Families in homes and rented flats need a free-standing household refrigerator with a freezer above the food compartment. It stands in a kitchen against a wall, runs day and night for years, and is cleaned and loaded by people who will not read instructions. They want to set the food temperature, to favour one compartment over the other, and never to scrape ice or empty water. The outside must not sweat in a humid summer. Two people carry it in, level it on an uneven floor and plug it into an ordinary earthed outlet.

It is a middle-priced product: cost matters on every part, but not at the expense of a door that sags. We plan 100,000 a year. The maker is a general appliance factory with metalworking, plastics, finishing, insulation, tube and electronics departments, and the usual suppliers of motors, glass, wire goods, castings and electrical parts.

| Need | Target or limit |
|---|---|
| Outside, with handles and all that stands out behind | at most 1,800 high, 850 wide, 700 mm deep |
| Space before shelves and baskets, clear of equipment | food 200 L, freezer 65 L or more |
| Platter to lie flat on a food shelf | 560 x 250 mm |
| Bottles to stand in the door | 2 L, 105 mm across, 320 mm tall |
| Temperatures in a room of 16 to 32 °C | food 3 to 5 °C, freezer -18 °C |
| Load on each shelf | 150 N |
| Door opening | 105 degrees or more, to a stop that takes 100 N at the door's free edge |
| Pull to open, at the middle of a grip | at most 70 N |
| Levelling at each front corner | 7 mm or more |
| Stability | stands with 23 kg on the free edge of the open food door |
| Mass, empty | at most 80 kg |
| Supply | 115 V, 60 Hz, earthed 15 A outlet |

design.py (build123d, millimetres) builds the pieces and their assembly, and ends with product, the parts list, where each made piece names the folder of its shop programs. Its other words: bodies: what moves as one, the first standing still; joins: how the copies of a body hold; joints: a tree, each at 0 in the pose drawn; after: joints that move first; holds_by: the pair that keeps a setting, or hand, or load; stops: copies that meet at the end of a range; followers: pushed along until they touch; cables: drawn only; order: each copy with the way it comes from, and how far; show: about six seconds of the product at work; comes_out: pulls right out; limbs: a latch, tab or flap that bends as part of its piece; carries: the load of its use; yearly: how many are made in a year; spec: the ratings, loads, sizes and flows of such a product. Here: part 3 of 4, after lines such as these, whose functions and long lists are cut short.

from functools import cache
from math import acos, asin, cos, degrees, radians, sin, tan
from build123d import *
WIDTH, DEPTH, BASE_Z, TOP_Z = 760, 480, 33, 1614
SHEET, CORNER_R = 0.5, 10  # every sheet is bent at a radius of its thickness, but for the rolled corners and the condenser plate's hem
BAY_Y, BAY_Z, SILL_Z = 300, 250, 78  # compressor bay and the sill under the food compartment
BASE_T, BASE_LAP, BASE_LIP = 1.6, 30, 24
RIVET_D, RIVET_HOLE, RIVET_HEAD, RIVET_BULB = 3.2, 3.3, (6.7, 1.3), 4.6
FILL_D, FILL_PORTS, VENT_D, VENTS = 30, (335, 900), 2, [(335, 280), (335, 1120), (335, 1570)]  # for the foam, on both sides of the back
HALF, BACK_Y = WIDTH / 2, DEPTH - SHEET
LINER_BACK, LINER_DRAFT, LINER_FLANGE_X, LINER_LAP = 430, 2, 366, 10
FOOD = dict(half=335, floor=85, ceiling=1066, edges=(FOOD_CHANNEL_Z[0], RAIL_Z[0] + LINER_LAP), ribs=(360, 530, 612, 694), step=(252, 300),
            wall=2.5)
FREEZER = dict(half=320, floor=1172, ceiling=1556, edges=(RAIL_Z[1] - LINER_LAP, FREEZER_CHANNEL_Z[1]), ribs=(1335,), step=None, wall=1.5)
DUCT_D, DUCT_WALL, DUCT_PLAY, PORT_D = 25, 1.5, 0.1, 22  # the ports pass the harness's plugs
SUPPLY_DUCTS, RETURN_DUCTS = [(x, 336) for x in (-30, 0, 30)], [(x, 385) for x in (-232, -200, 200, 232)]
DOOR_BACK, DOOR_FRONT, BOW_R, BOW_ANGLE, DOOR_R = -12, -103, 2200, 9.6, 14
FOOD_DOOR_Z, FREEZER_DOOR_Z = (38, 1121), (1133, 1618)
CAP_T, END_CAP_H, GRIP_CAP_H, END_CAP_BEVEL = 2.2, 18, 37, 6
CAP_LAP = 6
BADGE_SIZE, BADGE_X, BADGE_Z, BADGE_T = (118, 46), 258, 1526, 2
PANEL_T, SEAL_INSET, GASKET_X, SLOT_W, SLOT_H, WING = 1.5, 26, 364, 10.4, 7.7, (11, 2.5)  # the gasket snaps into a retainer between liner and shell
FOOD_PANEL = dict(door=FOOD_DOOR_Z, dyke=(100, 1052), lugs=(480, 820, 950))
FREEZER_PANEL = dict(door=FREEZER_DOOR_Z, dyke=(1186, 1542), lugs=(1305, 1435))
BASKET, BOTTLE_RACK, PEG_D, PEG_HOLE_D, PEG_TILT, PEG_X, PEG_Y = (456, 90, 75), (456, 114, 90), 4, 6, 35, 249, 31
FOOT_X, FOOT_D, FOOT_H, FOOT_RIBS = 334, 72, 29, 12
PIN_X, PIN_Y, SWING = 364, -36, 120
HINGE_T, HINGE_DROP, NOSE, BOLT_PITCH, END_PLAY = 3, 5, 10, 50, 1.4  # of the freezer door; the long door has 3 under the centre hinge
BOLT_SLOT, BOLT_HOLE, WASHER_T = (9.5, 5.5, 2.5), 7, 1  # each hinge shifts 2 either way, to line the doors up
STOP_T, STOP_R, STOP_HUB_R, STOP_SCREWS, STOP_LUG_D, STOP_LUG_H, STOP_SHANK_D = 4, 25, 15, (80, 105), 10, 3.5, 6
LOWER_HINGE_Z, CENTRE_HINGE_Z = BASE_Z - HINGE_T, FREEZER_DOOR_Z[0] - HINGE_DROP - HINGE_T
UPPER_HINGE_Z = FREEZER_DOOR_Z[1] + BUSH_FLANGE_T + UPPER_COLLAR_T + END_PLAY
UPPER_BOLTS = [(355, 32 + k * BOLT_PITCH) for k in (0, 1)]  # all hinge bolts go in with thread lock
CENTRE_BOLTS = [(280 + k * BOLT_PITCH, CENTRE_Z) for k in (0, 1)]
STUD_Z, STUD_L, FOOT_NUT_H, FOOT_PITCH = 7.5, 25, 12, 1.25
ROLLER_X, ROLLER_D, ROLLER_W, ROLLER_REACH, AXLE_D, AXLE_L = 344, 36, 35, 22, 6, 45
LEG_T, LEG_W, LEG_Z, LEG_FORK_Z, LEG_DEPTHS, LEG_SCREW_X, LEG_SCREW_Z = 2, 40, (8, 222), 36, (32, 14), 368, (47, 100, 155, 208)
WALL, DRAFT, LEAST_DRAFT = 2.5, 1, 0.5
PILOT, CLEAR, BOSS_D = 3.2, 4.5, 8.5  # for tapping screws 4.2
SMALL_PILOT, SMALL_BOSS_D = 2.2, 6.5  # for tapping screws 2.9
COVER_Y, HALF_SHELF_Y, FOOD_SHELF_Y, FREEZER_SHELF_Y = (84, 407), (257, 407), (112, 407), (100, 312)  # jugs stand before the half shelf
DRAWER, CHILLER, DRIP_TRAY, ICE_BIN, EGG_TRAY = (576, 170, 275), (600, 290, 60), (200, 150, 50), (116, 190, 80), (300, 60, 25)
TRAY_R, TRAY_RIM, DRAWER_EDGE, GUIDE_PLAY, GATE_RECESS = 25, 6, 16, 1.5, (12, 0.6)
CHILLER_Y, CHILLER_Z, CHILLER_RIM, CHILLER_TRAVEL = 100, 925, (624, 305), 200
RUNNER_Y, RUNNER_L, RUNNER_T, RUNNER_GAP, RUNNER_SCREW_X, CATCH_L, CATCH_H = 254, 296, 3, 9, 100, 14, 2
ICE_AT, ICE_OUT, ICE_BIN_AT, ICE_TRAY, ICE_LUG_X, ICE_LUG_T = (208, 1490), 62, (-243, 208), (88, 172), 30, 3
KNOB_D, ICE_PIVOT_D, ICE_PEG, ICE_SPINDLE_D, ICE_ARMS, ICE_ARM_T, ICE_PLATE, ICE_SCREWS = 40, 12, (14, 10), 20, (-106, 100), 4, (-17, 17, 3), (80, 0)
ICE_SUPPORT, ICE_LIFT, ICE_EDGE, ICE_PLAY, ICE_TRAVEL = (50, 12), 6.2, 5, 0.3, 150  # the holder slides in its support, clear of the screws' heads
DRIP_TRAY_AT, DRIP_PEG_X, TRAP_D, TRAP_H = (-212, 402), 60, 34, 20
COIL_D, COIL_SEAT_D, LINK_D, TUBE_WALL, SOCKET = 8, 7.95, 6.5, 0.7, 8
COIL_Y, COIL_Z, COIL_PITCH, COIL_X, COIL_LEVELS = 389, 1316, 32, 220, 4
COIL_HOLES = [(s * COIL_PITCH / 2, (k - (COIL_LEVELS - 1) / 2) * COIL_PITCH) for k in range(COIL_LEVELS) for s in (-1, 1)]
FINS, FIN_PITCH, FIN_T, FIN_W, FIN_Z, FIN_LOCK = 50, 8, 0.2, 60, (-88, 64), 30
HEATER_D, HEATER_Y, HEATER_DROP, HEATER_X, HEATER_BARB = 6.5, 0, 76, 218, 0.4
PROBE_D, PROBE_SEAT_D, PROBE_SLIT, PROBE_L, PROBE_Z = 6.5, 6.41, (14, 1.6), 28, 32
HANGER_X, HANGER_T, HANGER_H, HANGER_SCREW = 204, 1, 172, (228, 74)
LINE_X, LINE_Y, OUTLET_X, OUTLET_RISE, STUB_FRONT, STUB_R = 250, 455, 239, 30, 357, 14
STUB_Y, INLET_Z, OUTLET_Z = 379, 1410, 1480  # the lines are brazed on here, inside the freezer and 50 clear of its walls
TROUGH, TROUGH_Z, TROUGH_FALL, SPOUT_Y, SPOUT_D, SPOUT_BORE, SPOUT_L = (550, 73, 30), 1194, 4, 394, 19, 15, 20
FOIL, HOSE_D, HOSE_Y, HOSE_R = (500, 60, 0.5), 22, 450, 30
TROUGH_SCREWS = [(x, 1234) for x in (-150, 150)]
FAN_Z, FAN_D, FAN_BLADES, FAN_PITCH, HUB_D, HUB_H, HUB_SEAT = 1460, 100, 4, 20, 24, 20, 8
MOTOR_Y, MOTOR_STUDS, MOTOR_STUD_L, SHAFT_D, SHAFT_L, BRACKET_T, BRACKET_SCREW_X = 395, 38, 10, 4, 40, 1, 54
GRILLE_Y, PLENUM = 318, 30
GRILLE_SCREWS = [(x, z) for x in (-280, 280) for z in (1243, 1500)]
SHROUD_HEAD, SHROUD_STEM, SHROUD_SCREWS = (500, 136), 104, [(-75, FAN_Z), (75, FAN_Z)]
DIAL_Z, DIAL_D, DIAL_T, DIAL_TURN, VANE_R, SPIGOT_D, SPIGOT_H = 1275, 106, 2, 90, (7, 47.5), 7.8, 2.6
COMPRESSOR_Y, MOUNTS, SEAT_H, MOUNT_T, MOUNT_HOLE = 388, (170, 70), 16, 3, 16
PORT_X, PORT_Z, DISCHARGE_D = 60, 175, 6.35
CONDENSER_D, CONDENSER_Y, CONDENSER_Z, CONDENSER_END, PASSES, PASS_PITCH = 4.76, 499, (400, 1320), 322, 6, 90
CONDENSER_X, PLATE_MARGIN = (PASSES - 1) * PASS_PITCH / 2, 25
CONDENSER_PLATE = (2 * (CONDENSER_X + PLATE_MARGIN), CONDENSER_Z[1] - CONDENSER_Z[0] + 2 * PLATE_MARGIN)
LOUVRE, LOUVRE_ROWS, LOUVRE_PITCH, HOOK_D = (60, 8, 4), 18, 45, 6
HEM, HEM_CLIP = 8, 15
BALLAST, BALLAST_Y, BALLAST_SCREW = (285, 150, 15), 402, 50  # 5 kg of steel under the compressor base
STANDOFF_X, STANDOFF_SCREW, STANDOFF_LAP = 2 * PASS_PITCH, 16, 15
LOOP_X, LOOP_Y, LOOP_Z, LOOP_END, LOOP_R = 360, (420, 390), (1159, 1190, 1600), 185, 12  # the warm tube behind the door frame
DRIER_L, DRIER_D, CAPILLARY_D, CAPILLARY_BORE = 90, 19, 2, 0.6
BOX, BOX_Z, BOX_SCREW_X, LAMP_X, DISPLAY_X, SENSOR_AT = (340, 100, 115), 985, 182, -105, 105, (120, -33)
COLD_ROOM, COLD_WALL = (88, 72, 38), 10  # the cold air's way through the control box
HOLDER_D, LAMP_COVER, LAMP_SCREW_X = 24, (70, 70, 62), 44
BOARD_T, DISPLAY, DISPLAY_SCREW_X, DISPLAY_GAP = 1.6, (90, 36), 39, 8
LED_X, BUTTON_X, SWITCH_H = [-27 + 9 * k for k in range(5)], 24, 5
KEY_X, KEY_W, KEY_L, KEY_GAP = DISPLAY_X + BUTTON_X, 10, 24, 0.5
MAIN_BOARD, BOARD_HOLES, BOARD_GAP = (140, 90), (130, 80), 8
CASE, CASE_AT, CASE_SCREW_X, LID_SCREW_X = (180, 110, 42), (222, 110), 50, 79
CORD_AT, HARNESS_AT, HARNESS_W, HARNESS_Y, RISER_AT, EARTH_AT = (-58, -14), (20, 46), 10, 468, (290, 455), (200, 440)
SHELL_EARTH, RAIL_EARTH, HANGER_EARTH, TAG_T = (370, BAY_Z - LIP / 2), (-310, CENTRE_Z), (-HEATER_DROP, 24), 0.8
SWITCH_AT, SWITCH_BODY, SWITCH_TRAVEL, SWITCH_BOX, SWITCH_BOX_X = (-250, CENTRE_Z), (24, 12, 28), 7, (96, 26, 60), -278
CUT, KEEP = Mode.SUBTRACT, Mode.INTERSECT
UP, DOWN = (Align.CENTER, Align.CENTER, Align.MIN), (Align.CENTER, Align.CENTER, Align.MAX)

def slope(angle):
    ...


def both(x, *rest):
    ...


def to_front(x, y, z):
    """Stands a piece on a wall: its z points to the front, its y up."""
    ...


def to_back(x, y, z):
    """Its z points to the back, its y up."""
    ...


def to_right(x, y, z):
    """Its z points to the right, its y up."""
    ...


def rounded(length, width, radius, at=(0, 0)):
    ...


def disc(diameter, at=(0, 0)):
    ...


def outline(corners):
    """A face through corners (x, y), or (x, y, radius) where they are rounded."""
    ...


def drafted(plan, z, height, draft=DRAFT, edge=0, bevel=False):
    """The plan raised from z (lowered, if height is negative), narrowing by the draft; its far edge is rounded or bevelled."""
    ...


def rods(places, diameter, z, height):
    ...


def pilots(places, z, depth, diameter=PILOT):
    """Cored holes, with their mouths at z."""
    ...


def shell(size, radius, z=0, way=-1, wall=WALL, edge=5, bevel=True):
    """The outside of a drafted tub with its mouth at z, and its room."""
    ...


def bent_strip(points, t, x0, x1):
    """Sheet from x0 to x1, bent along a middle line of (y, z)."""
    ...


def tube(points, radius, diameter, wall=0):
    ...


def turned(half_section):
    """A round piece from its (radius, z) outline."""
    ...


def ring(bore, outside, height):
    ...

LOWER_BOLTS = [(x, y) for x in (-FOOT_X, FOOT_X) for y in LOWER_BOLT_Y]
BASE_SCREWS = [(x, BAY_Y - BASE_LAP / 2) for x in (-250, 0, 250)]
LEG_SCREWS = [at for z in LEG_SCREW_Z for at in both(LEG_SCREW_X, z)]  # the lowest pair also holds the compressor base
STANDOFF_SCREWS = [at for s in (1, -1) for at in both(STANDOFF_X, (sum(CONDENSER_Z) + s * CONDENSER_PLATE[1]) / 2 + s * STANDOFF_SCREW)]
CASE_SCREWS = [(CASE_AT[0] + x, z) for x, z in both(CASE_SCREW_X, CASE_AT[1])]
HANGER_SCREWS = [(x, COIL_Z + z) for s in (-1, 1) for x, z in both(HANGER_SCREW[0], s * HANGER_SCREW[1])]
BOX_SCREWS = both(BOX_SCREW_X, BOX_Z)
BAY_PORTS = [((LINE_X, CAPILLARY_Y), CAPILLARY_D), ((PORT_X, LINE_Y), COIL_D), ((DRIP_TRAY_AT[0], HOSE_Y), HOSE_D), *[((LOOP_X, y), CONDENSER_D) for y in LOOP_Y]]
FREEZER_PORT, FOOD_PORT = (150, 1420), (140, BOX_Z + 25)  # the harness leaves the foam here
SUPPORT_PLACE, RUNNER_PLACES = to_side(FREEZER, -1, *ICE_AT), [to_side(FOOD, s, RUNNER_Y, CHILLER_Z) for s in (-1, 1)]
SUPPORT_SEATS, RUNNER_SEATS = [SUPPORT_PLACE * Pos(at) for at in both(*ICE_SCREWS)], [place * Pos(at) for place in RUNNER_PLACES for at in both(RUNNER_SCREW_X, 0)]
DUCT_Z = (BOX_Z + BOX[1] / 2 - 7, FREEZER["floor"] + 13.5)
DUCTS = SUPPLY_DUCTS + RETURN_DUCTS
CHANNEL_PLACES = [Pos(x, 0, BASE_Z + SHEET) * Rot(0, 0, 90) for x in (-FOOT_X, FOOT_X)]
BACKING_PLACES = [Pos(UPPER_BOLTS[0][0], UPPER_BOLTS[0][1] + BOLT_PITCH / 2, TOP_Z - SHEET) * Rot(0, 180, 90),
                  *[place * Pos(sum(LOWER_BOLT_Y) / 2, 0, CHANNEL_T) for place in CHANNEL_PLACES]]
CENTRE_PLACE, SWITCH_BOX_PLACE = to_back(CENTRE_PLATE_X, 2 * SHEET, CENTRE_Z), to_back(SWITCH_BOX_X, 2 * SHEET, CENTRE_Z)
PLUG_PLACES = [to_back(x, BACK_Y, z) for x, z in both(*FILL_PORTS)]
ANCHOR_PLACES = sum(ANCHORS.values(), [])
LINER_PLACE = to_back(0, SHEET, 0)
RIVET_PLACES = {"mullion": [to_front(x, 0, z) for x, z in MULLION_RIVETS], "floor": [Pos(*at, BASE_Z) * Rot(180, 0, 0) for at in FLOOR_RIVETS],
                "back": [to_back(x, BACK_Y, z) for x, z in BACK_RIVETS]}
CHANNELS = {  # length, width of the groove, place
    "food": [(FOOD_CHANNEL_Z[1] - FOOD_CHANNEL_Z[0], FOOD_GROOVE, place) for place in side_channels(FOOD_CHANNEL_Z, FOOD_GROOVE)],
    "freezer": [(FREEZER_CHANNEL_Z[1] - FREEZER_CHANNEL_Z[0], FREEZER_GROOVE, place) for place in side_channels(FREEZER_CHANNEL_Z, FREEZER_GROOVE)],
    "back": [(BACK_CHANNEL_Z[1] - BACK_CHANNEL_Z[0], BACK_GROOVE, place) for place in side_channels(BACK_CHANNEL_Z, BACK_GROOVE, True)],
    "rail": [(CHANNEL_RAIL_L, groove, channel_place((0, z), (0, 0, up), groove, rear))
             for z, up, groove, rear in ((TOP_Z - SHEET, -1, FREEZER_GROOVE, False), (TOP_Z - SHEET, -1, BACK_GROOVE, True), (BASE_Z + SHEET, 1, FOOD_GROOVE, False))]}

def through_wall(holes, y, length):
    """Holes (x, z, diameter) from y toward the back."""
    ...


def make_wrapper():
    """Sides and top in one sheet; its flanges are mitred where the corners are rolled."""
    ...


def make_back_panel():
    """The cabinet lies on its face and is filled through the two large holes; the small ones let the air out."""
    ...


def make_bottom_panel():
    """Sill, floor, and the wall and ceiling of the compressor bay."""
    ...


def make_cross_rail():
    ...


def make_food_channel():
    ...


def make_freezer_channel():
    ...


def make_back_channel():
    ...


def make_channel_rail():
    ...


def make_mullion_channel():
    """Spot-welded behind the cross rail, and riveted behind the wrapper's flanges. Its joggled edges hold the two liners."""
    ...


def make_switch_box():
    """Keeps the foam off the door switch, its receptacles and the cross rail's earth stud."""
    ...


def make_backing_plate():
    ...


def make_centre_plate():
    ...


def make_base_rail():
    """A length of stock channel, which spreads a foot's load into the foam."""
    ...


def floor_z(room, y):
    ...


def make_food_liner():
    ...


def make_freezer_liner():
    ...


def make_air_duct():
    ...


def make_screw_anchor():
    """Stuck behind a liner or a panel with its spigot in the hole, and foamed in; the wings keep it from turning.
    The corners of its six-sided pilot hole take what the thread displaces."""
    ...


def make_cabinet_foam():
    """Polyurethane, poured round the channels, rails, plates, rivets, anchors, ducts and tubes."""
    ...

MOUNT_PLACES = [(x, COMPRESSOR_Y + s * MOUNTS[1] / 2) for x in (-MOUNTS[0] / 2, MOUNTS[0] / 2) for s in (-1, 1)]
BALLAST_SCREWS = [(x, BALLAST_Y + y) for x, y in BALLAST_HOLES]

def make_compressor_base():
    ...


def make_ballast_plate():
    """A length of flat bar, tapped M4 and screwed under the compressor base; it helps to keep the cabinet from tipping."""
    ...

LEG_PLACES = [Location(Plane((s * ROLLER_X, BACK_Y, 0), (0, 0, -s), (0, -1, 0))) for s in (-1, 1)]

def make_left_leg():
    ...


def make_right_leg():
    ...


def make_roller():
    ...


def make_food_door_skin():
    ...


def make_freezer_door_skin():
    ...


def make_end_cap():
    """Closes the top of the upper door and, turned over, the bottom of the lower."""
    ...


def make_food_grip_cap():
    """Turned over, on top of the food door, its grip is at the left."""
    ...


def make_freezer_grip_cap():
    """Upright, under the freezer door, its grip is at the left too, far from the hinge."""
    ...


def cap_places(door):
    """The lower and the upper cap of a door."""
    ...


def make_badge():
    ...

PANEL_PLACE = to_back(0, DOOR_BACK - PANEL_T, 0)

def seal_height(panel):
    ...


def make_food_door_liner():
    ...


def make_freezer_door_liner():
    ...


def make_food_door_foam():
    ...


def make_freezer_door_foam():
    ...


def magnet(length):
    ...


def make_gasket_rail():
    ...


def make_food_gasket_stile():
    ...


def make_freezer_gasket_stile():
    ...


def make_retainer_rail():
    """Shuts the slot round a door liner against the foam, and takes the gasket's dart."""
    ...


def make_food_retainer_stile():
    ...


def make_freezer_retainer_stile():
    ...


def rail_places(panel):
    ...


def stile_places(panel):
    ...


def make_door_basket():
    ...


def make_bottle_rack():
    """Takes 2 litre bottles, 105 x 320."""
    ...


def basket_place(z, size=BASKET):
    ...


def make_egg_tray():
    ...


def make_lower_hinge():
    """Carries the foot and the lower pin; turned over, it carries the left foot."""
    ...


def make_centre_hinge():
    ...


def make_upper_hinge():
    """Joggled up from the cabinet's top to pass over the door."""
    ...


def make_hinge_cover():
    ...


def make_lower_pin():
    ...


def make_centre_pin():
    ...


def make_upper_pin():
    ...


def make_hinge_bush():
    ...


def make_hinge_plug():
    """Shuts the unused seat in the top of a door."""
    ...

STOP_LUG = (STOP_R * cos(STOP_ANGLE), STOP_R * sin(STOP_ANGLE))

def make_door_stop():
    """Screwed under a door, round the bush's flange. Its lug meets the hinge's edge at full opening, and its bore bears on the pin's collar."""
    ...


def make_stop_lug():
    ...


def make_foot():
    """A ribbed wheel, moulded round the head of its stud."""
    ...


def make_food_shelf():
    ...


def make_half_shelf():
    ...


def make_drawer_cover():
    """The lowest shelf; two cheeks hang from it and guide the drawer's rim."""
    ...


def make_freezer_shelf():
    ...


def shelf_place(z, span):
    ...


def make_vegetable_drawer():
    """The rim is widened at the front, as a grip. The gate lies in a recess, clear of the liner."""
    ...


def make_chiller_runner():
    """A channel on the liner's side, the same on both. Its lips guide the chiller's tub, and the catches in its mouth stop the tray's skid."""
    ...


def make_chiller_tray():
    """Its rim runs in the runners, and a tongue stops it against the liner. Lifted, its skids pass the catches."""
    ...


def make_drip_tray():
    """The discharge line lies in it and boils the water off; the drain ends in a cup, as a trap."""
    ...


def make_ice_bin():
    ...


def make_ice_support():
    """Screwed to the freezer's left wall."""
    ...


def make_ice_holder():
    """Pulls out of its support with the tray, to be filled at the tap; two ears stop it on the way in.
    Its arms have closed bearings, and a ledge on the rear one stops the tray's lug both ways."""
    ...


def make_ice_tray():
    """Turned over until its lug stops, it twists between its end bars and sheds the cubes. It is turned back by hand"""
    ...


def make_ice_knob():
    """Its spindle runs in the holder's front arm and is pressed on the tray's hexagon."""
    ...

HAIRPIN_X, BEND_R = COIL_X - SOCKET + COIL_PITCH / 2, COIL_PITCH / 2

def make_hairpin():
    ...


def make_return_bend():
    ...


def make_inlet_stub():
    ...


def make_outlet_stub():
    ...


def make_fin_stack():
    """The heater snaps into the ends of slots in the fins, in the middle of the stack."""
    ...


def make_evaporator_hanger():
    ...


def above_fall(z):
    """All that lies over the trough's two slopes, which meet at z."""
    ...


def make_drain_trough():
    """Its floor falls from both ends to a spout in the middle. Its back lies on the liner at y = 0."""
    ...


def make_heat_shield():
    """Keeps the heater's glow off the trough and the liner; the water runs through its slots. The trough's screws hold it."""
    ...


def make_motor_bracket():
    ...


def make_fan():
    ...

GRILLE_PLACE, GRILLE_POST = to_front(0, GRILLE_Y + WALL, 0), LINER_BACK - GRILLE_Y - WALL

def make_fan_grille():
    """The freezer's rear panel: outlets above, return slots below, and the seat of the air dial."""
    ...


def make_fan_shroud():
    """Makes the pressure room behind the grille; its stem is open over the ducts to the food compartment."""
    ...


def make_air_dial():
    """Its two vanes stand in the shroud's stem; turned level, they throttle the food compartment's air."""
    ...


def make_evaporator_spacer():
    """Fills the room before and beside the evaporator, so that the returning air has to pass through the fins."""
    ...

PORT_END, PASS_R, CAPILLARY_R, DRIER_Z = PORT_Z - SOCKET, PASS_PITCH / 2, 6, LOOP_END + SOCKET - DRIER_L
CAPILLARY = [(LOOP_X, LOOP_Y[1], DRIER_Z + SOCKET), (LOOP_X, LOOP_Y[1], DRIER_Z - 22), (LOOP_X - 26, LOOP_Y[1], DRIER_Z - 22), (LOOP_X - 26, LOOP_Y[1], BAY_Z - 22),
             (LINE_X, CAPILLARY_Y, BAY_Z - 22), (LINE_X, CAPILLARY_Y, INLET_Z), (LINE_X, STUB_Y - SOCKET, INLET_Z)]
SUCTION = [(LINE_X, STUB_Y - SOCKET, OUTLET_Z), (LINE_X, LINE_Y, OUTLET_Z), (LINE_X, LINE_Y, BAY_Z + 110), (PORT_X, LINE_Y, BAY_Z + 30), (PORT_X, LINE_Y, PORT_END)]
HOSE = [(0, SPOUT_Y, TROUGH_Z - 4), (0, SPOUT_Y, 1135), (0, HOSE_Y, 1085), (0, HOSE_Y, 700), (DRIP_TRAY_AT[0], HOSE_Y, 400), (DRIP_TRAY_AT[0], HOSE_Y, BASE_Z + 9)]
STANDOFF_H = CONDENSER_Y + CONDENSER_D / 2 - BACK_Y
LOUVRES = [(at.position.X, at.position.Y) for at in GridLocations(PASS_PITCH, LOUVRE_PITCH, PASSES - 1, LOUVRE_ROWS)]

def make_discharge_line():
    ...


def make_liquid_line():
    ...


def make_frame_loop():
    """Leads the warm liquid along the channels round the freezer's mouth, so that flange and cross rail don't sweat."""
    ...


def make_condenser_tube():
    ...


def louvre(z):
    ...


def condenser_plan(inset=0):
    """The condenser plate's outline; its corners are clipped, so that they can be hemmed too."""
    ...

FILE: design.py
def make_condenser_plate(louvres=LOUVRES):
    """Sheds the condenser's heat; a column of louvres stands between each two passes. It hangs by its hole for painting.
    Its edges are folded flat on the rear, so that they don't cut."""
    with BuildPart() as plate:
        body = Solid.extrude(Pos(0, 0, -SHEET) * condenser_plan(), (0, 0, 2 * SHEET))
        add(body.fillet(0.8 * SHEET, [e for e in body.edges() if e.bounding_box().size.Z < 0.1]))
        add([Solid.extrude(condenser_plan(HEM), (0, 0, -SHEET))] + rods([(0, (CONDENSER_PLATE[1] - PLATE_MARGIN) / 2)], HOOK_D, 0, SHEET), mode=CUT)
        for hood, mode in ((louvre(SHEET), Mode.ADD), (louvre(0), CUT)) if louvres else ():
            add([Pos(*at) * hood for at in louvres], mode=mode)
    return plate.part

def make_condenser_bracket():
    top = STANDOFF_H - BRACKET_T / 2
    with BuildPart() as bracket:
        add(bent_strip([(9, BRACKET_T / 2), (-12, BRACKET_T / 2), (-12, top), (-STANDOFF_SCREW - STANDOFF_LAP, top)], BRACKET_T, -10, 10))
        Cylinder(CLEAR / 2, BRACKET_T, align=UP, mode=CUT)
    return bracket.part


def make_capillary():
    return tube(CAPILLARY, CAPILLARY_R, CAPILLARY_D, (CAPILLARY_D - CAPILLARY_BORE) / 2)


def make_suction_line():
    return tube(SUCTION, BEND_R, COIL_D, TUBE_WALL)


def make_rubber_seat():
    top = SEAT_H + MOUNT_T + 2
    return turned([(9, 0), (14, 0), (13, SEAT_H), (MOUNT_HOLE / 2, SEAT_H), (MOUNT_HOLE / 2, top), (3.1, top), (3.1, SEAT_H - 4), (8, SEAT_H - 5)])


# ---------------------------------------------------------------- housings of the electrics
BOX_PLACE, CASE_PLACE = to_front(0, LINER_BACK, BOX_Z), to_back(CASE_AT[0], BAY_Y, CASE_AT[1])
BOX_INSIDE, LAMP_SCREWS = BOX[2] - WALL, [(LAMP_X + x, y) for x, y in both(LAMP_SCREW_X, 0)]
DISPLAY_SCREWS = [(DISPLAY_X + x, y) for x, y in both(DISPLAY_SCREW_X, 0)]
BOARD_SCREWS = [(x, s * BOARD_HOLES[1] / 2) for x in (-BOARD_HOLES[0] / 2, BOARD_HOLES[0] / 2) for s in (-1, 1)]

def duct_inlets():
    return [Solid.make_cylinder(DUCT_D / 2 + 0.3, 30, Plane((x, BOX[1] / 2 - 8, LINER_BACK - y), z_dir=(0, 1, 0))) for x, y in SUPPLY_DUCTS]


def make_control_box():
    """Spreads the cold air, and carries the lamp, the display and the food sensor."""
    body, room = shell(BOX, 10, way=1)
    with BuildPart() as box:
        add(body)
        extrude(rounded(2 * BOX_SCREW_X + 18, 20, 8), WALL, dir=(0, 0, 1))
        add([room] + duct_inlets(), mode=CUT)
        add([drafted(disc(BOSS_D, at), BOX_INSIDE, -14) for at in LAMP_SCREWS + [SENSOR_AT]] + [drafted(disc(SMALL_BOSS_D, at), BOX_INSIDE, -DISPLAY_GAP) for at in DISPLAY_SCREWS])
        with BuildSketch(Plane.XY.offset(BOX[2])):
            with GridLocations(44, 14, 2, 5):
                SlotOverall(36, 7)
            with Locations(*[(SENSOR_AT[0] - 30, s * SENSOR_AT[1]) for s in (-1, 1)]):
                SlotOverall(36, 5)  # the compartment's air reaches the sensor
            add([disc(HOLDER_D, (LAMP_X, 0))] + [disc(5.5, (DISPLAY_X + x, 0)) for x in LED_X])
            for half, mode in ((KEY_W / 2 + 2, Mode.ADD), (KEY_W / 2, CUT)):  # the slot that frees the setting key
                add(outline([(KEY_X - half, KEY_L), (KEY_X - half, -half, half - 1), (KEY_X + half, -half, half - 1), (KEY_X + half, KEY_L)]), mode=mode)
        extrude(amount=-WALL, mode=CUT)
        add(rods([(KEY_X, 0)], 3.5, BOX_INSIDE, SWITCH_H + KEY_GAP - DISPLAY_GAP))
        add(rods(both(BOX_SCREW_X, 0), CLEAR, 0, WALL) + pilots(LAMP_SCREWS, BOX[2], -15), mode=CUT)
        add(pilots(DISPLAY_SCREWS, BOX_INSIDE - DISPLAY_GAP, DISPLAY_GAP + 1, SMALL_PILOT) + pilots([SENSOR_AT], BOX_INSIDE - 14, 14, 5.15), mode=CUT)
    return box.part


def cold_room():
    length, width, depth = COLD_ROOM
    return Solid.make_box(length, BOX[1], depth, Plane((-length / 2, -width / 2, BOX_INSIDE - depth)))


def make_insulating_duct():
    """Leads the cold air from the ducts to the outlets, and keeps it off the sensor and the display."""
    with BuildPart() as duct:
        add(shell(BOX, 10, way=1)[1])
        with Locations((0, 0, BOX_INSIDE)):
            Box(COLD_ROOM[0] + 2 * COLD_WALL, BOX[1], COLD_ROOM[2] + COLD_WALL, align=DOWN, mode=KEEP)
        add(cold_room(), mode=CUT)
    return duct.part


def make_lamp_cover():
    body, room = shell(LAMP_COVER, 18, way=1, wall=2, edge=12, bevel=False)
    with BuildPart() as cover:
        add(body)
        extrude(rounded(2 * LAMP_SCREW_X + 14, 16, 6), WALL, dir=(0, 0, 1))
        add([room] + rods(both(LAMP_SCREW_X, 0), CLEAR, 0, WALL), mode=CUT)
    return cover.part


def make_board_case():
    body, room = shell(CASE, 8, CASE[2])
    posts = both(LID_SCREW_X, 0)
    with BuildPart() as case:
        add(body)
        add(room, mode=CUT)
        add([drafted(disc(SMALL_BOSS_D, at), WALL, BOARD_GAP) for at in BOARD_SCREWS] + [drafted(disc(BOSS_D + 0.5, at), WALL, CASE[2] - WALL, LEAST_DRAFT) for at in posts])
        add(pilots(BOARD_SCREWS, WALL + BOARD_GAP, -BOARD_GAP - 1, SMALL_PILOT) + rods(both(CASE_SCREW_X, 0), CLEAR, 0, WALL), mode=CUT)
        add(pilots(posts, CASE[2], -16) + pilots(posts, 0, CASE[2] - 18, 5), mode=CUT)
    return case.part


def make_board_cover():
    length, width = CASE[0] - 2 * WALL - 0.6, CASE[1] - 2 * WALL - 0.6
    with BuildPart() as lid:
        with BuildSketch():
            RectangleRounded(*CASE[:2], 8)
            with Locations(*both(LID_SCREW_X, 0)):
                Circle(CLEAR / 2, mode=CUT)
            add(Pos(*CORD_AT) * (disc(14) & rounded(14, 12.6, 0)), mode=CUT)  # the strain relief's standard hole, 14 x 12.6
        extrude(amount=WALL)
        with BuildSketch():
            RectangleRounded(length, width, 5.5)
            RectangleRounded(length - 3, width - 3, 4, mode=CUT)
        extrude(amount=-2.5)
        extrude(rounded(HARNESS_W, 2 * HARNESS_W, 4, (HARNESS_AT[0], HARNESS_AT[1] + HARNESS_W / 2)), WALL, both=True, mode=CUT)  # open, so that it goes on over the plugged harness
    return lid.part


def board(size, holes):
    with BuildPart() as plate:
        with BuildSketch():
            Rectangle(*size)
            with Locations(*holes):
                Circle(1.6, mode=CUT)
        extrude(amount=BOARD_T)
    return plate.part


def make_main_board():
    return board(MAIN_BOARD, BOARD_SCREWS)


def make_display_board():
    return board(DISPLAY, both(DISPLAY_SCREW_X, 0))


# ---------------------------------------------------------------- bought parts
def tapping_screw(d, length):
    head, high = 1.9 * d, 0.83 * d
    return turned([(0, -length), (0.1 * d, -length), (d / 2, 0.8 * d - length), (d / 2, 0), (head / 2, 0), (head / 2, 0.55 * high), (0.62 * d, high), (0, high)])


def hexagon(flats, height, bore=0, shank=None):
    """A nut on z = 0, or a bolt with a shank of (diameter, length) under it."""
    with BuildPart() as part:
        with BuildSketch():
            RegularPolygon(flats / 2, 6, major_radius=False)
            if bore:
                Circle(bore / 2, mode=CUT)
        extrude(amount=height)
        if shank:
            Cylinder(shank[0] / 2, shank[1], align=DOWN)
    return part.part


def make_foot_stud():
    return hexagon(13, 5.3, shank=(8, STUD_L))


def make_rivet():
    """As set in two sheets. Its closed end keeps the foam in."""
    (head, high), r, grip = RIVET_HEAD, RIVET_D / 2, 2 * SHEET
    return turned([(0, -grip - RIVET_D), (RIVET_BULB / 2, -grip - RIVET_D), (RIVET_BULB / 2, -grip), (r, -grip), (r, 0), (head / 2, 0), (head / 2, 0.45), (r, high), (0, high)])


def seal(d):
    """Kneaded tight round a tube, and into its hole."""
    bore, neck, rim = d / 2 - 0.15, round(d + 2) / 2 + 0.1, d / 2 + 7
    return turned([(bore, -SHEET), (neck, -SHEET), (neck, 0), (rim, 0), (rim, 5), (bore, 5)])


def make_axle():
    return turned([(0, -AXLE_L), (AXLE_D / 2 - 0.6, -AXLE_L), (AXLE_D / 2, 1 - AXLE_L), (AXLE_D / 2, 0), (5, 0), (5, 2), (0, 2)])


def push_on(shaft):
    """A toothed spring washer, without its slits."""
    r = shaft / 2 - 0.04
    return turned([(r, 1), (r + 2.5, 0), (r + 4.5, 0), (r + 4.5, 0.4), (r + 2.6, 0.4), (r, 1.5)])


def make_compressor():
    top, y = PORT_Z - BASE_Z - SEAT_H, LINE_Y - COMPRESSOR_Y
    z = top - 30
    with BuildPart() as unit:
        Cylinder(76, 165, align=UP)
        fillet(unit.edges().sort_by(Axis.Z)[-1], 55)
        fillet(unit.edges().sort_by(Axis.Z)[0], 30)
        with Locations((0, 0, 75)):
            Cylinder(78, 6)  # welded seam
        with Locations((90, 0, 70)):
            Box(44, 44, 56)  # cover of the starter and protector
        with BuildSketch():
            RectangleRounded(MOUNTS[0] + 30, MOUNTS[1] + 30, 15)
            with GridLocations(*MOUNTS, 2, 2):
                Circle(MOUNT_HOLE / 2, mode=CUT)
        extrude(amount=MOUNT_T)
        add(through_wall([(0, z, DISCHARGE_D)], 30, y - 10))  # process tube, pinched shut after charging
        for x, line in ((-PORT_X, DISCHARGE_D), (PORT_X, COIL_D)):
            elbow = [(x, 30, z), (x, y, z), (x, y, top)]
            add(tube(elbow, 12, line + 1.7))
            add(rods([(x, y)], line + 0.1, top, -SOCKET) + [tube(elbow, 12, line - 2 * TUBE_WALL)], mode=CUT)
    return unit.part


def make_drier():
    top, r, inlet, outlet = DRIER_L, DRIER_D / 2, CONDENSER_D / 2 + 0.05, CAPILLARY_D / 2 + 0.05
    return turned([(outlet, 0), (2, 0), (2, 8), (r, 18), (r, top - 18), (3.2, top - 9), (3.2, top), (inlet, top), (inlet, top - 10), (r - 0.7, top - 19), (r - 0.7, 19), (outlet, 9)])


def make_reducer():
    r, bore = LINK_D / 2 - TUBE_WALL - 0.05, CAPILLARY_D / 2 + 0.05
    return turned([(bore, -SOCKET), (r, -SOCKET), (r, 0), (LINK_D / 2, 0), (LINK_D / 2, 1), (bore, 1)])


def make_drain_heater():
    with BuildPart() as foil:
        add(above_fall(WALL) - above_fall(WALL + FOIL[2]))
        extrude(rounded(*FOIL[:2], 5, (0, -TROUGH[1] / 2)), TROUGH[2], dir=(0, 0, 1), mode=KEEP)
        add(rods([(0, SPOUT_Y - LINER_BACK)], SPOUT_BORE + 1, 0, TROUGH[2]), mode=CUT)
    return foil.part


def make_fill_plug():
    r = FILL_D / 2
    return turned([(0, 1.2), (r + 2, 1.2), (r + 2, 0), (r - 0.05, 0), (r - 0.05, -SHEET), (r + 0.5, -SHEET - 0.1), (r - 0.8, -5), (r - 1.6, -5), (r - 1.2, 0), (0, 0)])


def grommet(sheet):
    r = PORT_D / 2
    return turned([(4, -3), (r - 0.5, -3), (r + 0.8, 0), (r, 0), (r, sheet), (r + 2, sheet), (r + 2, sheet + 2), (4, sheet + 2)])


def make_motor():
    with BuildPart() as motor:
        with Locations((0, -8, -8)):
            Box(48, 51, 12)  # laminations
        with Locations((0, -28.7, -8)):
            Box(27, 27.6, 30)  # coil
        with Locations((0, 0, -8)):
            Box(46, 13, 16)
            Box(29, 13, 30)
            Cylinder(7, 44)  # bearings
        with Locations(*both(9, -46.5, -8)):
            Box(6.3, 8, 0.8)  # tabs, under the coil
        add(rods(both(MOTOR_STUDS / 2, 0), 4, 0, MOTOR_STUD_L))
        Cylinder(SHAFT_D / 2 + 0.04, 100, mode=CUT)
    return motor.part


def make_door_switch():
    length, width, depth = SWITCH_BODY
    with BuildPart() as switch:
        extrude(rounded(length + 4, width + 4, 2), 2, dir=(0, 0, 1))
        extrude(rounded(length - 0.2, width - 0.2, 1), depth, dir=(0, 0, -1))
        add(drafted(rounded(length + 1, 6, 0), -SHEET, -6, 8))  # barbs
        with Locations(*both(5, 0, -depth)):
            Box(0.8, 4.8, 8, align=DOWN)  # tabs
        add(rods([(0, 0)], 7.2, 2, -16), mode=CUT)
    return switch.part


def make_lamp_holder():
    r = HOLDER_D / 2 - 0.1
    return turned([(0, -26), (r - 2, -26), (r + 0.5, -WALL), (r, -WALL), (r, 0), (r + 3, 0), (r + 3, 2), (6, 2), (6, -14), (0, -14)])


def make_lamp():
    with BuildPart() as lamp:
        with Locations((0, 0, 4)):
            Cylinder(11, 34, align=UP)
        fillet(lamp.edges().sort_by(Axis.Z)[-1], 10)
        chamfer(lamp.edges().sort_by(Axis.Z)[0], 4)
        add(rods([(0, 0)], 12, 4, -18))  # E12 cap
    return lamp.part


def make_strain_relief():
    with BuildPart() as bush:
        add(turned([(4, -10.8), (6.1, -10.8), (7.5, -WALL - 0.1), (6.9, -WALL - 0.1), (6.9, 0), (4, 0)]))
        Box(20, 12.4, 30, mode=KEEP)
        add(ring(8, 17, 7.2))
    return bush.part


def make_plug():
    with BuildPart() as plug:
        add(drafted(rounded(26, 27, 8), 0, 5, 0.1))
        add(drafted(rounded(26, 27, 8), 5, 21, 12))
        add(rods([(0, 0)], 11, 26, 20) + rods([(0, -6.7)], 4.75, 0, -20.6))
        with Locations(*both(6.35, 5.2)):
            Box(1.5, 6.35, 17.5, align=DOWN)  # NEMA 5-15P
    return plug.part


def make_earth_tag():
    with BuildPart() as tag:
        with BuildSketch():
            Circle(4)
            Rectangle(14, 4, align=(Align.MIN, Align.CENTER))
            Circle(2.15, mode=CUT)
        extrude(amount=TAG_T)
        with Locations((13, 0, 2.2)):
            Cylinder(2.2, 10, rotation=(0, 90, 0))
    return tag.part


# ---------------------------------------------------------------- where the copies stand
OVER = Rot(180, 0, 0)
DOORS = (FOOD_DOOR_Z, FREEZER_DOOR_Z)
FOOD_CAPS, FREEZER_CAPS = cap_places(FOOD_DOOR_Z), cap_places(FREEZER_DOOR_Z)
BADGE_PLACE = Pos(0, DOOR_FRONT + BOW_R, BADGE_Z) * Rot(0, 0, degrees(asin(BADGE_X / BOW_R))) * to_front(0, -BOW_R, 0)
DRAWER_HEEL = DRAWER[1] / 2 - (DRAWER[2] - DRAWER_EDGE) * slope(DRAFT) - DRAWER_EDGE  # its rounded rear edge stops against the liner's step
DRAWER_Y = FOOD["step"][0] - DRAWER_HEEL * cos(radians(LINER_DRAFT)) - DRAWER_EDGE * (1 - sin(radians(LINER_DRAFT)))
HOLDER_PLACE = SUPPORT_PLACE * Pos(0, 0, ICE_LIFT)
ICE_PLACE = HOLDER_PLACE * Location(Plane((0, 0, ICE_OUT), (0, 0, 1), (0, 1, 0)))
TROUGH_PLACE = Pos(0, LINER_BACK, TROUGH_Z)
ROLLER_PLACES = [Location(Plane((s * ROLLER_X, BACK_Y - ROLLER_REACH, ROLLER_D / 2), z_dir=(-s, 0, 0))) for s in (-1, 1)]
BOLT_SEATS = [*[Pos(*at, LOWER_HINGE_Z) * OVER for at in LOWER_BOLTS], *[to_front(x, -HINGE_T, z) for x, z in CENTRE_BOLTS], *[Pos(*at, TOP_Z + HINGE_T) for at in UPPER_BOLTS]]
MOTOR_PLACE, DIAL_PLACE = to_front(0, MOTOR_Y, FAN_Z), to_front(0, GRILLE_Y, DIAL_Z)
LAMP_PLACE, SWITCH_PLACE = BOX_PLACE * Pos(LAMP_X, 0, BOX[2]), to_front(SWITCH_AT[0], 0, SWITCH_AT[1])
DISPLAY_PLACE = BOX_PLACE * Pos(DISPLAY_X, 0, BOX_INSIDE - DISPLAY_GAP - BOARD_T)
BOARD_PLACE, LID_PLACE = CASE_PLACE * Pos(0, 0, WALL + BOARD_GAP), CASE_PLACE * Pos(0, 0, CASE[2])
COMPRESSOR_PLACE, PLUG_PLACE = Pos(0, COMPRESSOR_Y, BASE_Z + SEAT_H), to_right(60, DEPTH + 24, 13.5)
HANGER_PLACES = [Location(Plane((s * HANGER_X, COIL_Y, COIL_Z), (0, 0, -s), (s, 0, 0))) for s in (-1, 1)]
FUSE_PLACE, SENSOR_PLACE = (place * Pos(-PROBE_Z, 0, PROBE_L / 2 - 4) for place in HANGER_PLACES)
FAN_PLACE = MOTOR_PLACE * Pos(0, 0, SHAFT_L - 13)
# An earth stud's place and the sheet under its tag: wrapper, back and bottom together; cross rail and mullion channel; the evaporator
EARTH_STUDS = [(to_front(SHELL_EARTH[0], DEPTH, SHELL_EARTH[1]) * Rot(0, 0, -90), 3 * SHEET), (to_back(RAIL_EARTH[0], 0, RAIL_EARTH[1]) * Rot(0, 0, 180), 2 * SHEET),
               (HANGER_PLACES[1] * Pos(HANGER_EARTH) * Rot(0, 0, 180), HANGER_T)]
TAG_PLACES = [*[place * Pos(0, 0, t) for place, t in EARTH_STUDS], MOTOR_PLACE * Pos(MOTOR_STUDS / 2, 0, BRACKET_T),
              *[Pos(*EARTH_AT, BASE_Z + k * TAG_T) * Rot(0, 0, 90 * k) for k in range(3)]]
SEALS = [Pos(*at, BAY_Z) * OVER * seal(d) for at, d in BAY_PORTS]
MOUNT_TOP = BASE_Z + SEAT_H + MOUNT_T + 2

SCREWS = {
    "trough": [to_front(x, LINER_BACK - WALL - SHEET, z) for x, z in TROUGH_SCREWS],
    "hanger": [to_front(x, LINER_BACK - HANGER_T, z) for x, z in HANGER_SCREWS],
    "bracket": [to_front(x, LINER_BACK - BRACKET_T, z) for x, z in both(BRACKET_SCREW_X, FAN_Z)],
    "grille": [to_front(x, LINER_BACK - WALL, z) for x, z in GRILLE_SCREWS],
    "box": [to_front(x, LINER_BACK - WALL, z) for x, z in BOX_SCREWS],
    "shroud": [GRILLE_PLACE * Pos(*at, -PLENUM - WALL) * OVER for at in SHROUD_SCREWS],
    "dial": [DIAL_PLACE * Pos(0, 0, SPIGOT_H + 1)],
    "lamp": [BOX_PLACE * Pos(*at, BOX[2] + WALL) for at in LAMP_SCREWS],
    "lid": [LID_PLACE * Pos(*at, WALL) for at in both(LID_SCREW_X, 0)],
    "ice": [seat * Pos(0, 0, WALL) for seat in SUPPORT_SEATS],
    **{key: [seat * Pos(0, 0, RUNNER_T) for seat in seats] for key, seats in (("left", RUNNER_SEATS[:2]), ("right", RUNNER_SEATS[2:]))},
    "food": [Pos(PIN_X - x, PIN_Y, FOOD_DOOR_Z[0] - STOP_T) * OVER for x in STOP_SCREWS],
    "freezer": [Pos(PIN_X - x, PIN_Y, FREEZER_DOOR_Z[0] - STOP_T) * OVER for x in STOP_SCREWS],
    "base": [Pos(*at, BASE_Z - BASE_T) * OVER for at in BASE_SCREWS],
    "condenser": [to_back(x, BACK_Y + BRACKET_T, z) for x, z in STANDOFF_SCREWS],
    "case": [to_back(x, BAY_Y + WALL, z) for x, z in CASE_SCREWS]}

if __name__ == "__main__":
    rail, food_stile, freezer_stile = make_gasket_rail(), make_food_gasket_stile(), make_freezer_gasket_stile()
    anchor, duct, lower_hinge, foot, roller = make_screw_anchor(), make_air_duct(), make_lower_hinge(), make_foot(), make_roller()
    basket, runner, hairpin, hanger, seat = make_door_basket(), make_chiller_runner(), make_hairpin(), make_evaporator_hanger(), make_rubber_seat()
    screw, board_screw, bolt, nut = tapping_screw(4.2, 16), tapping_screw(2.9, 9.5), hexagon(8, 3.5, shank=(5, 12)), hexagon(7, 5, 4)
    pan_screw = turned([(0, -8), (2, -8), (2, 0), (4, 0), (4, 1.4), (2.5, 3.1), (0, 3.1)])
    assembly = Compound(children=[
        Location() * make_wrapper(),  # Wrapper
        Location() * make_back_panel(),  # Back panel
        Location() * make_bottom_panel(),  # Bottom panel
        Location() * make_cross_rail(),  # Cross rail
        Location() * make_mullion_channel(),  # Mullion channel
        *[place * make_food_channel() for *_, place in CHANNELS["food"]],  # Food channel
        *[place * make_freezer_channel() for *_, place in CHANNELS["freezer"]],  # Freezer channel
        *[place * make_back_channel() for *_, place in CHANNELS["back"]],  # Back channel
        *[place * make_channel_rail() for *_, place in CHANNELS["rail"]],  # Channel rail
        *[place * make_rivet() for places in RIVET_PLACES.values() for place in places],  # Rivet
        *[place * make_backing_plate() for place in BACKING_PLACES],  # Backing plate
        CENTRE_PLACE * make_centre_plate(),  # Centre plate
        *[place * make_base_rail() for place in CHANNEL_PLACES],  # Base rail
        LINER_PLACE * make_food_liner(),  # Food liner
        LINER_PLACE * make_freezer_liner(),  # Freezer liner
        *[place * anchor for place in ANCHOR_PLACES],  # Screw anchor
        *[Pos(*at, DUCT_Z[0]) * duct for at in DUCTS],  # Air duct
        SWITCH_BOX_PLACE * make_switch_box(),  # Switch box
        Location() * make_cabinet_foam(),  # Cabinet foam
        *[place * make_fill_plug() for place in PLUG_PLACES],  # Fill plug
        Location() * make_compressor_base(),  # Compressor base
        LEG_PLACES[0] * make_left_leg(),  # Left leg
        LEG_PLACES[1] * make_right_leg(),  # Right leg
        *[to_back(x, DEPTH + BASE_T * (z < BASE_Z + BASE_LIP), z) * pan_screw for x, z in LEG_SCREWS],  # Base screw
        Pos(0, BALLAST_Y, BASE_Z - BASE_T - BALLAST[2]) * make_ballast_plate(),  # Ballast plate
        *[Pos(*at, BASE_Z) * pan_screw for at in BALLAST_SCREWS],  # Base screw
        *[place * roller for place in ROLLER_PLACES],  # Roller
        *[place * Pos(0, 0, LEG_W / 2) * make_axle() for place in ROLLER_PLACES],  # Axle
        *[place * OVER * Pos(0, 0, LEG_W / 2) * push_on(AXLE_D) for place in ROLLER_PLACES],  # Axle clip

        Pos(-FOOT_X, 0, BASE_Z) * Rot(0, 180, 0) * lower_hinge,  # Lower hinge-1
        Pos(FOOT_X, 0, LOWER_HINGE_Z) * lower_hinge,  # Lower hinge-2
        *[Pos(*at, LOWER_HINGE_Z - FOOT_NUT_H) * hexagon(13, FOOT_NUT_H, 8) for at in both(FOOT_X, PIN_Y)],  # Foot nut
        *[Pos(*at, 0) * foot for at in both(FOOT_X, PIN_Y)],  # Foot
        *[Pos(*at, STUD_Z) * OVER * make_foot_stud() for at in both(FOOT_X, PIN_Y)],  # Foot stud
        Location() * make_centre_hinge(),  # Centre hinge
        Location() * make_upper_hinge(),  # Upper hinge
        Location() * make_hinge_cover(),  # Hinge cover
        Pos(PIN_X, PIN_Y, BASE_Z) * make_lower_pin(),  # Lower pin
        Pos(PIN_X, PIN_Y, UPPER_HINGE_Z) * OVER * make_upper_pin(),  # Upper pin
        Pos(PIN_X, PIN_Y, CENTRE_HINGE_Z + HINGE_T) * make_centre_pin(),  # Centre pin
        *[place * ring(5.3, 10, WASHER_T) for place in BOLT_SEATS],  # Hinge washer
        *[place * Pos(0, 0, WASHER_T) * bolt for place in BOLT_SEATS],  # Hinge bolt

        Pos(0, 0, FOOD_DOOR_Z[0] + END_CAP_H - CAP_LAP) * make_food_door_skin(),  # Food door skin
        Pos(0, 0, FREEZER_DOOR_Z[0] + GRIP_CAP_H - CAP_LAP) * make_freezer_door_skin(),  # Freezer door skin
        *[place * make_end_cap() for place in (FOOD_CAPS[0], FREEZER_CAPS[1])],  # End cap
        FOOD_CAPS[1] * make_food_grip_cap(),  # Food grip cap
        FREEZER_CAPS[0] * make_freezer_grip_cap(),  # Freezer grip cap
        BADGE_PLACE * make_badge(),  # Badge
        PANEL_PLACE * make_food_door_liner(),  # Food door liner
        PANEL_PLACE * make_freezer_door_liner(),  # Freezer door liner
        Location() * make_food_door_foam(),  # Food door foam
        Location() * make_freezer_door_foam(),  # Freezer door foam
        *[Pos(PIN_X, PIN_Y, low) * make_door_stop() for low, high in DOORS],  # Door stop
        *[Pos(PIN_X, PIN_Y, low - STOP_T) * Pos(STOP_LUG) * make_stop_lug() for low, high in DOORS],  # Stop lug
        *[Pos(PIN_X, PIN_Y) * place * make_hinge_bush() for low, high in DOORS for place in (Pos(0, 0, low), Pos(0, 0, high) * OVER)],  # Hinge bush
        *[Pos(-PIN_X, PIN_Y, high) * OVER * make_hinge_plug() for low, high in DOORS],  # Hinge plug
        *[place * make_retainer_rail() for place in rail_places(FOOD_PANEL) + rail_places(FREEZER_PANEL)],  # Retainer rail
        *[place * make_food_retainer_stile() for place in stile_places(FOOD_PANEL)],  # Food retainer stile
        *[place * make_freezer_retainer_stile() for place in stile_places(FREEZER_PANEL)],  # Freezer retainer stile
        *[place * rail for place in rail_places(FOOD_PANEL) + rail_places(FREEZER_PANEL)],  # Gasket rail
        *[place * food_stile for place in stile_places(FOOD_PANEL)],  # Food gasket stile
        *[place * freezer_stile for place in stile_places(FREEZER_PANEL)],  # Freezer gasket stile
        *[place * magnet(2 * GASKET_X) for place in rail_places(FOOD_PANEL) + rail_places(FREEZER_PANEL)],  # Rail magnet
        *[place * magnet(seal_height(FOOD_PANEL)) for place in stile_places(FOOD_PANEL)],  # Food stile magnet
        *[place * magnet(seal_height(FREEZER_PANEL)) for place in stile_places(FREEZER_PANEL)],  # Freezer stile magnet
        basket_place(FOOD_PANEL["lugs"][0], BOTTLE_RACK) * make_bottle_rack(),  # Bottle rack
        *[basket_place(z) * basket for z in FOOD_PANEL["lugs"][1:] + FREEZER_PANEL["lugs"]],  # Door basket
        basket_place(FOOD_PANEL["lugs"][-1]) * Pos(0, 0, WALL - BASKET[2]) * make_egg_tray(),  # Egg tray

        shelf_place(FOOD["ribs"][0], COVER_Y) * make_drawer_cover(),  # Drawer cover
        shelf_place(FOOD["ribs"][1], HALF_SHELF_Y) * make_half_shelf(),  # Half shelf
        shelf_place(FOOD["ribs"][3], FOOD_SHELF_Y) * make_food_shelf(),  # Food shelf
        shelf_place(FREEZER["ribs"][0], FREEZER_SHELF_Y) * make_freezer_shelf(),  # Freezer shelf
        *[place * runner for place in RUNNER_PLACES],  # Chiller runner
        Pos(0, CHILLER_Y, CHILLER_Z - 0.2) * make_chiller_tray(),  # Chiller tray
        Pos(0, DRAWER_Y, floor_z(FOOD, DRAWER_Y)) * Rot(LINER_DRAFT, 0, 0) * Pos(0, 0, DRAWER[2]) * make_vegetable_drawer(),  # Vegetable drawer
        shelf_place(FREEZER["ribs"][0], FREEZER_SHELF_Y) * Pos(ICE_BIN_AT[0], ICE_BIN_AT[1] - FREEZER_SHELF_Y[0], ICE_BIN[2]) * make_ice_bin(),  # Ice bin
        SUPPORT_PLACE * make_ice_support(),  # Ice support
        HOLDER_PLACE * make_ice_holder(),  # Ice holder
        ICE_PLACE * make_ice_tray(),  # Ice tray
        ICE_PLACE * to_front(0, ICE_ARMS[0] - ICE_ARM_T / 2, 0) * make_ice_knob(),  # Ice knob
        ICE_PLACE * to_back(0, ICE_ARMS[1] + ICE_ARM_T / 2, 0) * push_on(ICE_PIVOT_D),  # Ice clip

        *[Pos(0, COIL_Y, COIL_Z + z) * hairpin for y, z in COIL_HOLES[::2]],  # Hairpin

        *[Pos(COIL_X - SOCKET, COIL_Y + s * BEND_R, COIL_Z + k * COIL_PITCH) * make_return_bend() for k, s in ((-1, -1), (0, 1), (1, -1))],  # Return bend
        Location() * make_inlet_stub(),  # Inlet stub
        Location() * make_outlet_stub(),  # Outlet stub

        to_right((1 - FINS) * FIN_PITCH / 2, COIL_Y, COIL_Z) * make_fin_stack(),  # Fin stack
        *[place * hanger for place in HANGER_PLACES],  # Evaporator hanger
        to_right(0, COIL_Y + HEATER_Y, COIL_Z - HEATER_DROP) * Cylinder(HEATER_D / 2, 2 * HEATER_X),  # Defrost heater
        SENSOR_PLACE * Cylinder(PROBE_D / 2, PROBE_L),  # Defrost sensor
        FUSE_PLACE * Cylinder(PROBE_D / 2, PROBE_L),  # Thermal fuse
        TROUGH_PLACE * make_drain_trough(),  # Drain trough
        TROUGH_PLACE * make_drain_heater(),  # Drain heater
        Location() * make_heat_shield(),  # Heat shield
        Location() * tube(HOSE, HOSE_R, HOSE_D, (HOSE_D - SPOUT_D) / 2),  # Drain hose
        Pos(*DRIP_TRAY_AT, BASE_Z + DRIP_TRAY[2]) * make_drip_tray(),  # Drip tray
        to_front(0, LINER_BACK, FAN_Z) * Rot(0, 0, 90) * make_motor_bracket(),  # Motor bracket
        MOTOR_PLACE * make_motor(),  # Fan motor
        MOTOR_PLACE * Pos(0, 0, SHAFT_L) * Cylinder(SHAFT_D / 2, 72, align=DOWN),  # Motor shaft
        *[MOTOR_PLACE * Pos(*at, BRACKET_T + k * TAG_T) * nut for k, at in enumerate(both(MOTOR_STUDS / 2, 0))],  # Motor nut
        FAN_PLACE * make_fan(),  # Fan
        FAN_PLACE * Pos(0, 0, 0.5) * ring(7.9, 8.7, 4),  # Fan ring
        GRILLE_PLACE * make_fan_grille(),  # Fan grille
        GRILLE_PLACE * make_fan_shroud(),  # Fan shroud
        Location() * make_evaporator_spacer(),  # Evaporator spacer
        DIAL_PLACE * make_air_dial(),  # Air dial
        DIAL_PLACE * Pos(0, 0, DIAL_T) * ring(8.4, 12, SPIGOT_H - DIAL_T),  # Wave washer
        DIAL_PLACE * Pos(0, 0, SPIGOT_H) * ring(4.3, 12, 1),  # Dial washer

        COMPRESSOR_PLACE * make_compressor(),  # Compressor
        *[Pos(*at, BASE_Z) * seat for at in MOUNT_PLACES],  # Rubber seat
        *[Pos(*at, BASE_Z - BASE_T) * Cylinder(3, 35, align=UP) for at in MOUNT_PLACES],  # Base stud
        *[Pos(*at, MOUNT_TOP) * ring(6.4, 20, 1.5) for at in MOUNT_PLACES],  # Retainer washer
        *[Pos(*at, MOUNT_TOP + 1.5) * hexagon(10, 7, 6) for at in MOUNT_PLACES],  # Retainer nut
        Location() * make_discharge_line(),  # Discharge line
        Location() * make_condenser_tube(),  # Condenser tube
        to_front(0, BACK_Y + STANDOFF_H + SHEET, sum(CONDENSER_Z) / 2) * make_condenser_plate(),  # Condenser plate
        *[to_back(x, BACK_Y, z) * Rot(0, 0, 180 * (z < CONDENSER_Z[0])) * make_condenser_bracket() for x, z in STANDOFF_SCREWS],  # Condenser bracket
        Location() * make_liquid_line(),  # Liquid line
        Location() * make_frame_loop(),  # Frame loop
        Pos(LOOP_X, LOOP_Y[1], DRIER_Z) * make_drier(),  # Drier
        Location() * make_capillary(),  # Capillary
        to_back(LINE_X, STUB_Y, INLET_Z) * make_reducer(),  # Reducer
        Location() * make_suction_line(),  # Suction line
        Location() * SEALS[0],  # Capillary seal
        Location() * SEALS[1],  # Suction seal
        Location() * SEALS[2],  # Drain seal
        *[Location() * putty for putty in SEALS[3:]],  # Loop seal

        BOX_PLACE * make_control_box(),  # Control box
        BOX_PLACE * make_insulating_duct(),  # Insulating duct
        DISPLAY_PLACE * make_display_board(),  # Display board
        BOX_PLACE * Pos(*SENSOR_AT, BOX_INSIDE - 2) * Cylinder(2.5, 25, align=DOWN),  # Food sensor
        LAMP_PLACE * make_lamp_holder(),  # Lamp holder
        LAMP_PLACE * make_lamp(),  # Lamp
        LAMP_PLACE * make_lamp_cover(),  # Lamp cover
        SWITCH_PLACE * make_door_switch(),  # Door switch
        SWITCH_PLACE * Pos(0, 0, 0.2 - DOOR_BACK) * Cylinder(3.5, 22, align=DOWN),  # Switch plunger
        CASE_PLACE * make_board_case(),  # Board case
        BOARD_PLACE * make_main_board(),  # Main board
        LID_PLACE * make_board_cover(),  # Board cover
        LID_PLACE * Pos(*CORD_AT, WALL) * make_strain_relief(),  # Strain relief
        Pos(*RISER_AT, BAY_Z) * grommet(SHEET),  # Grommet
        to_back(FOOD_PORT[0], LINER_BACK, FOOD_PORT[1]) * grommet(FOOD["wall"]),  # Liner grommet
        to_back(FREEZER_PORT[0], LINER_BACK, FREEZER_PORT[1]) * grommet(FREEZER["wall"]),  # Freezer grommet
        PLUG_PLACE * make_plug(),  # Plug
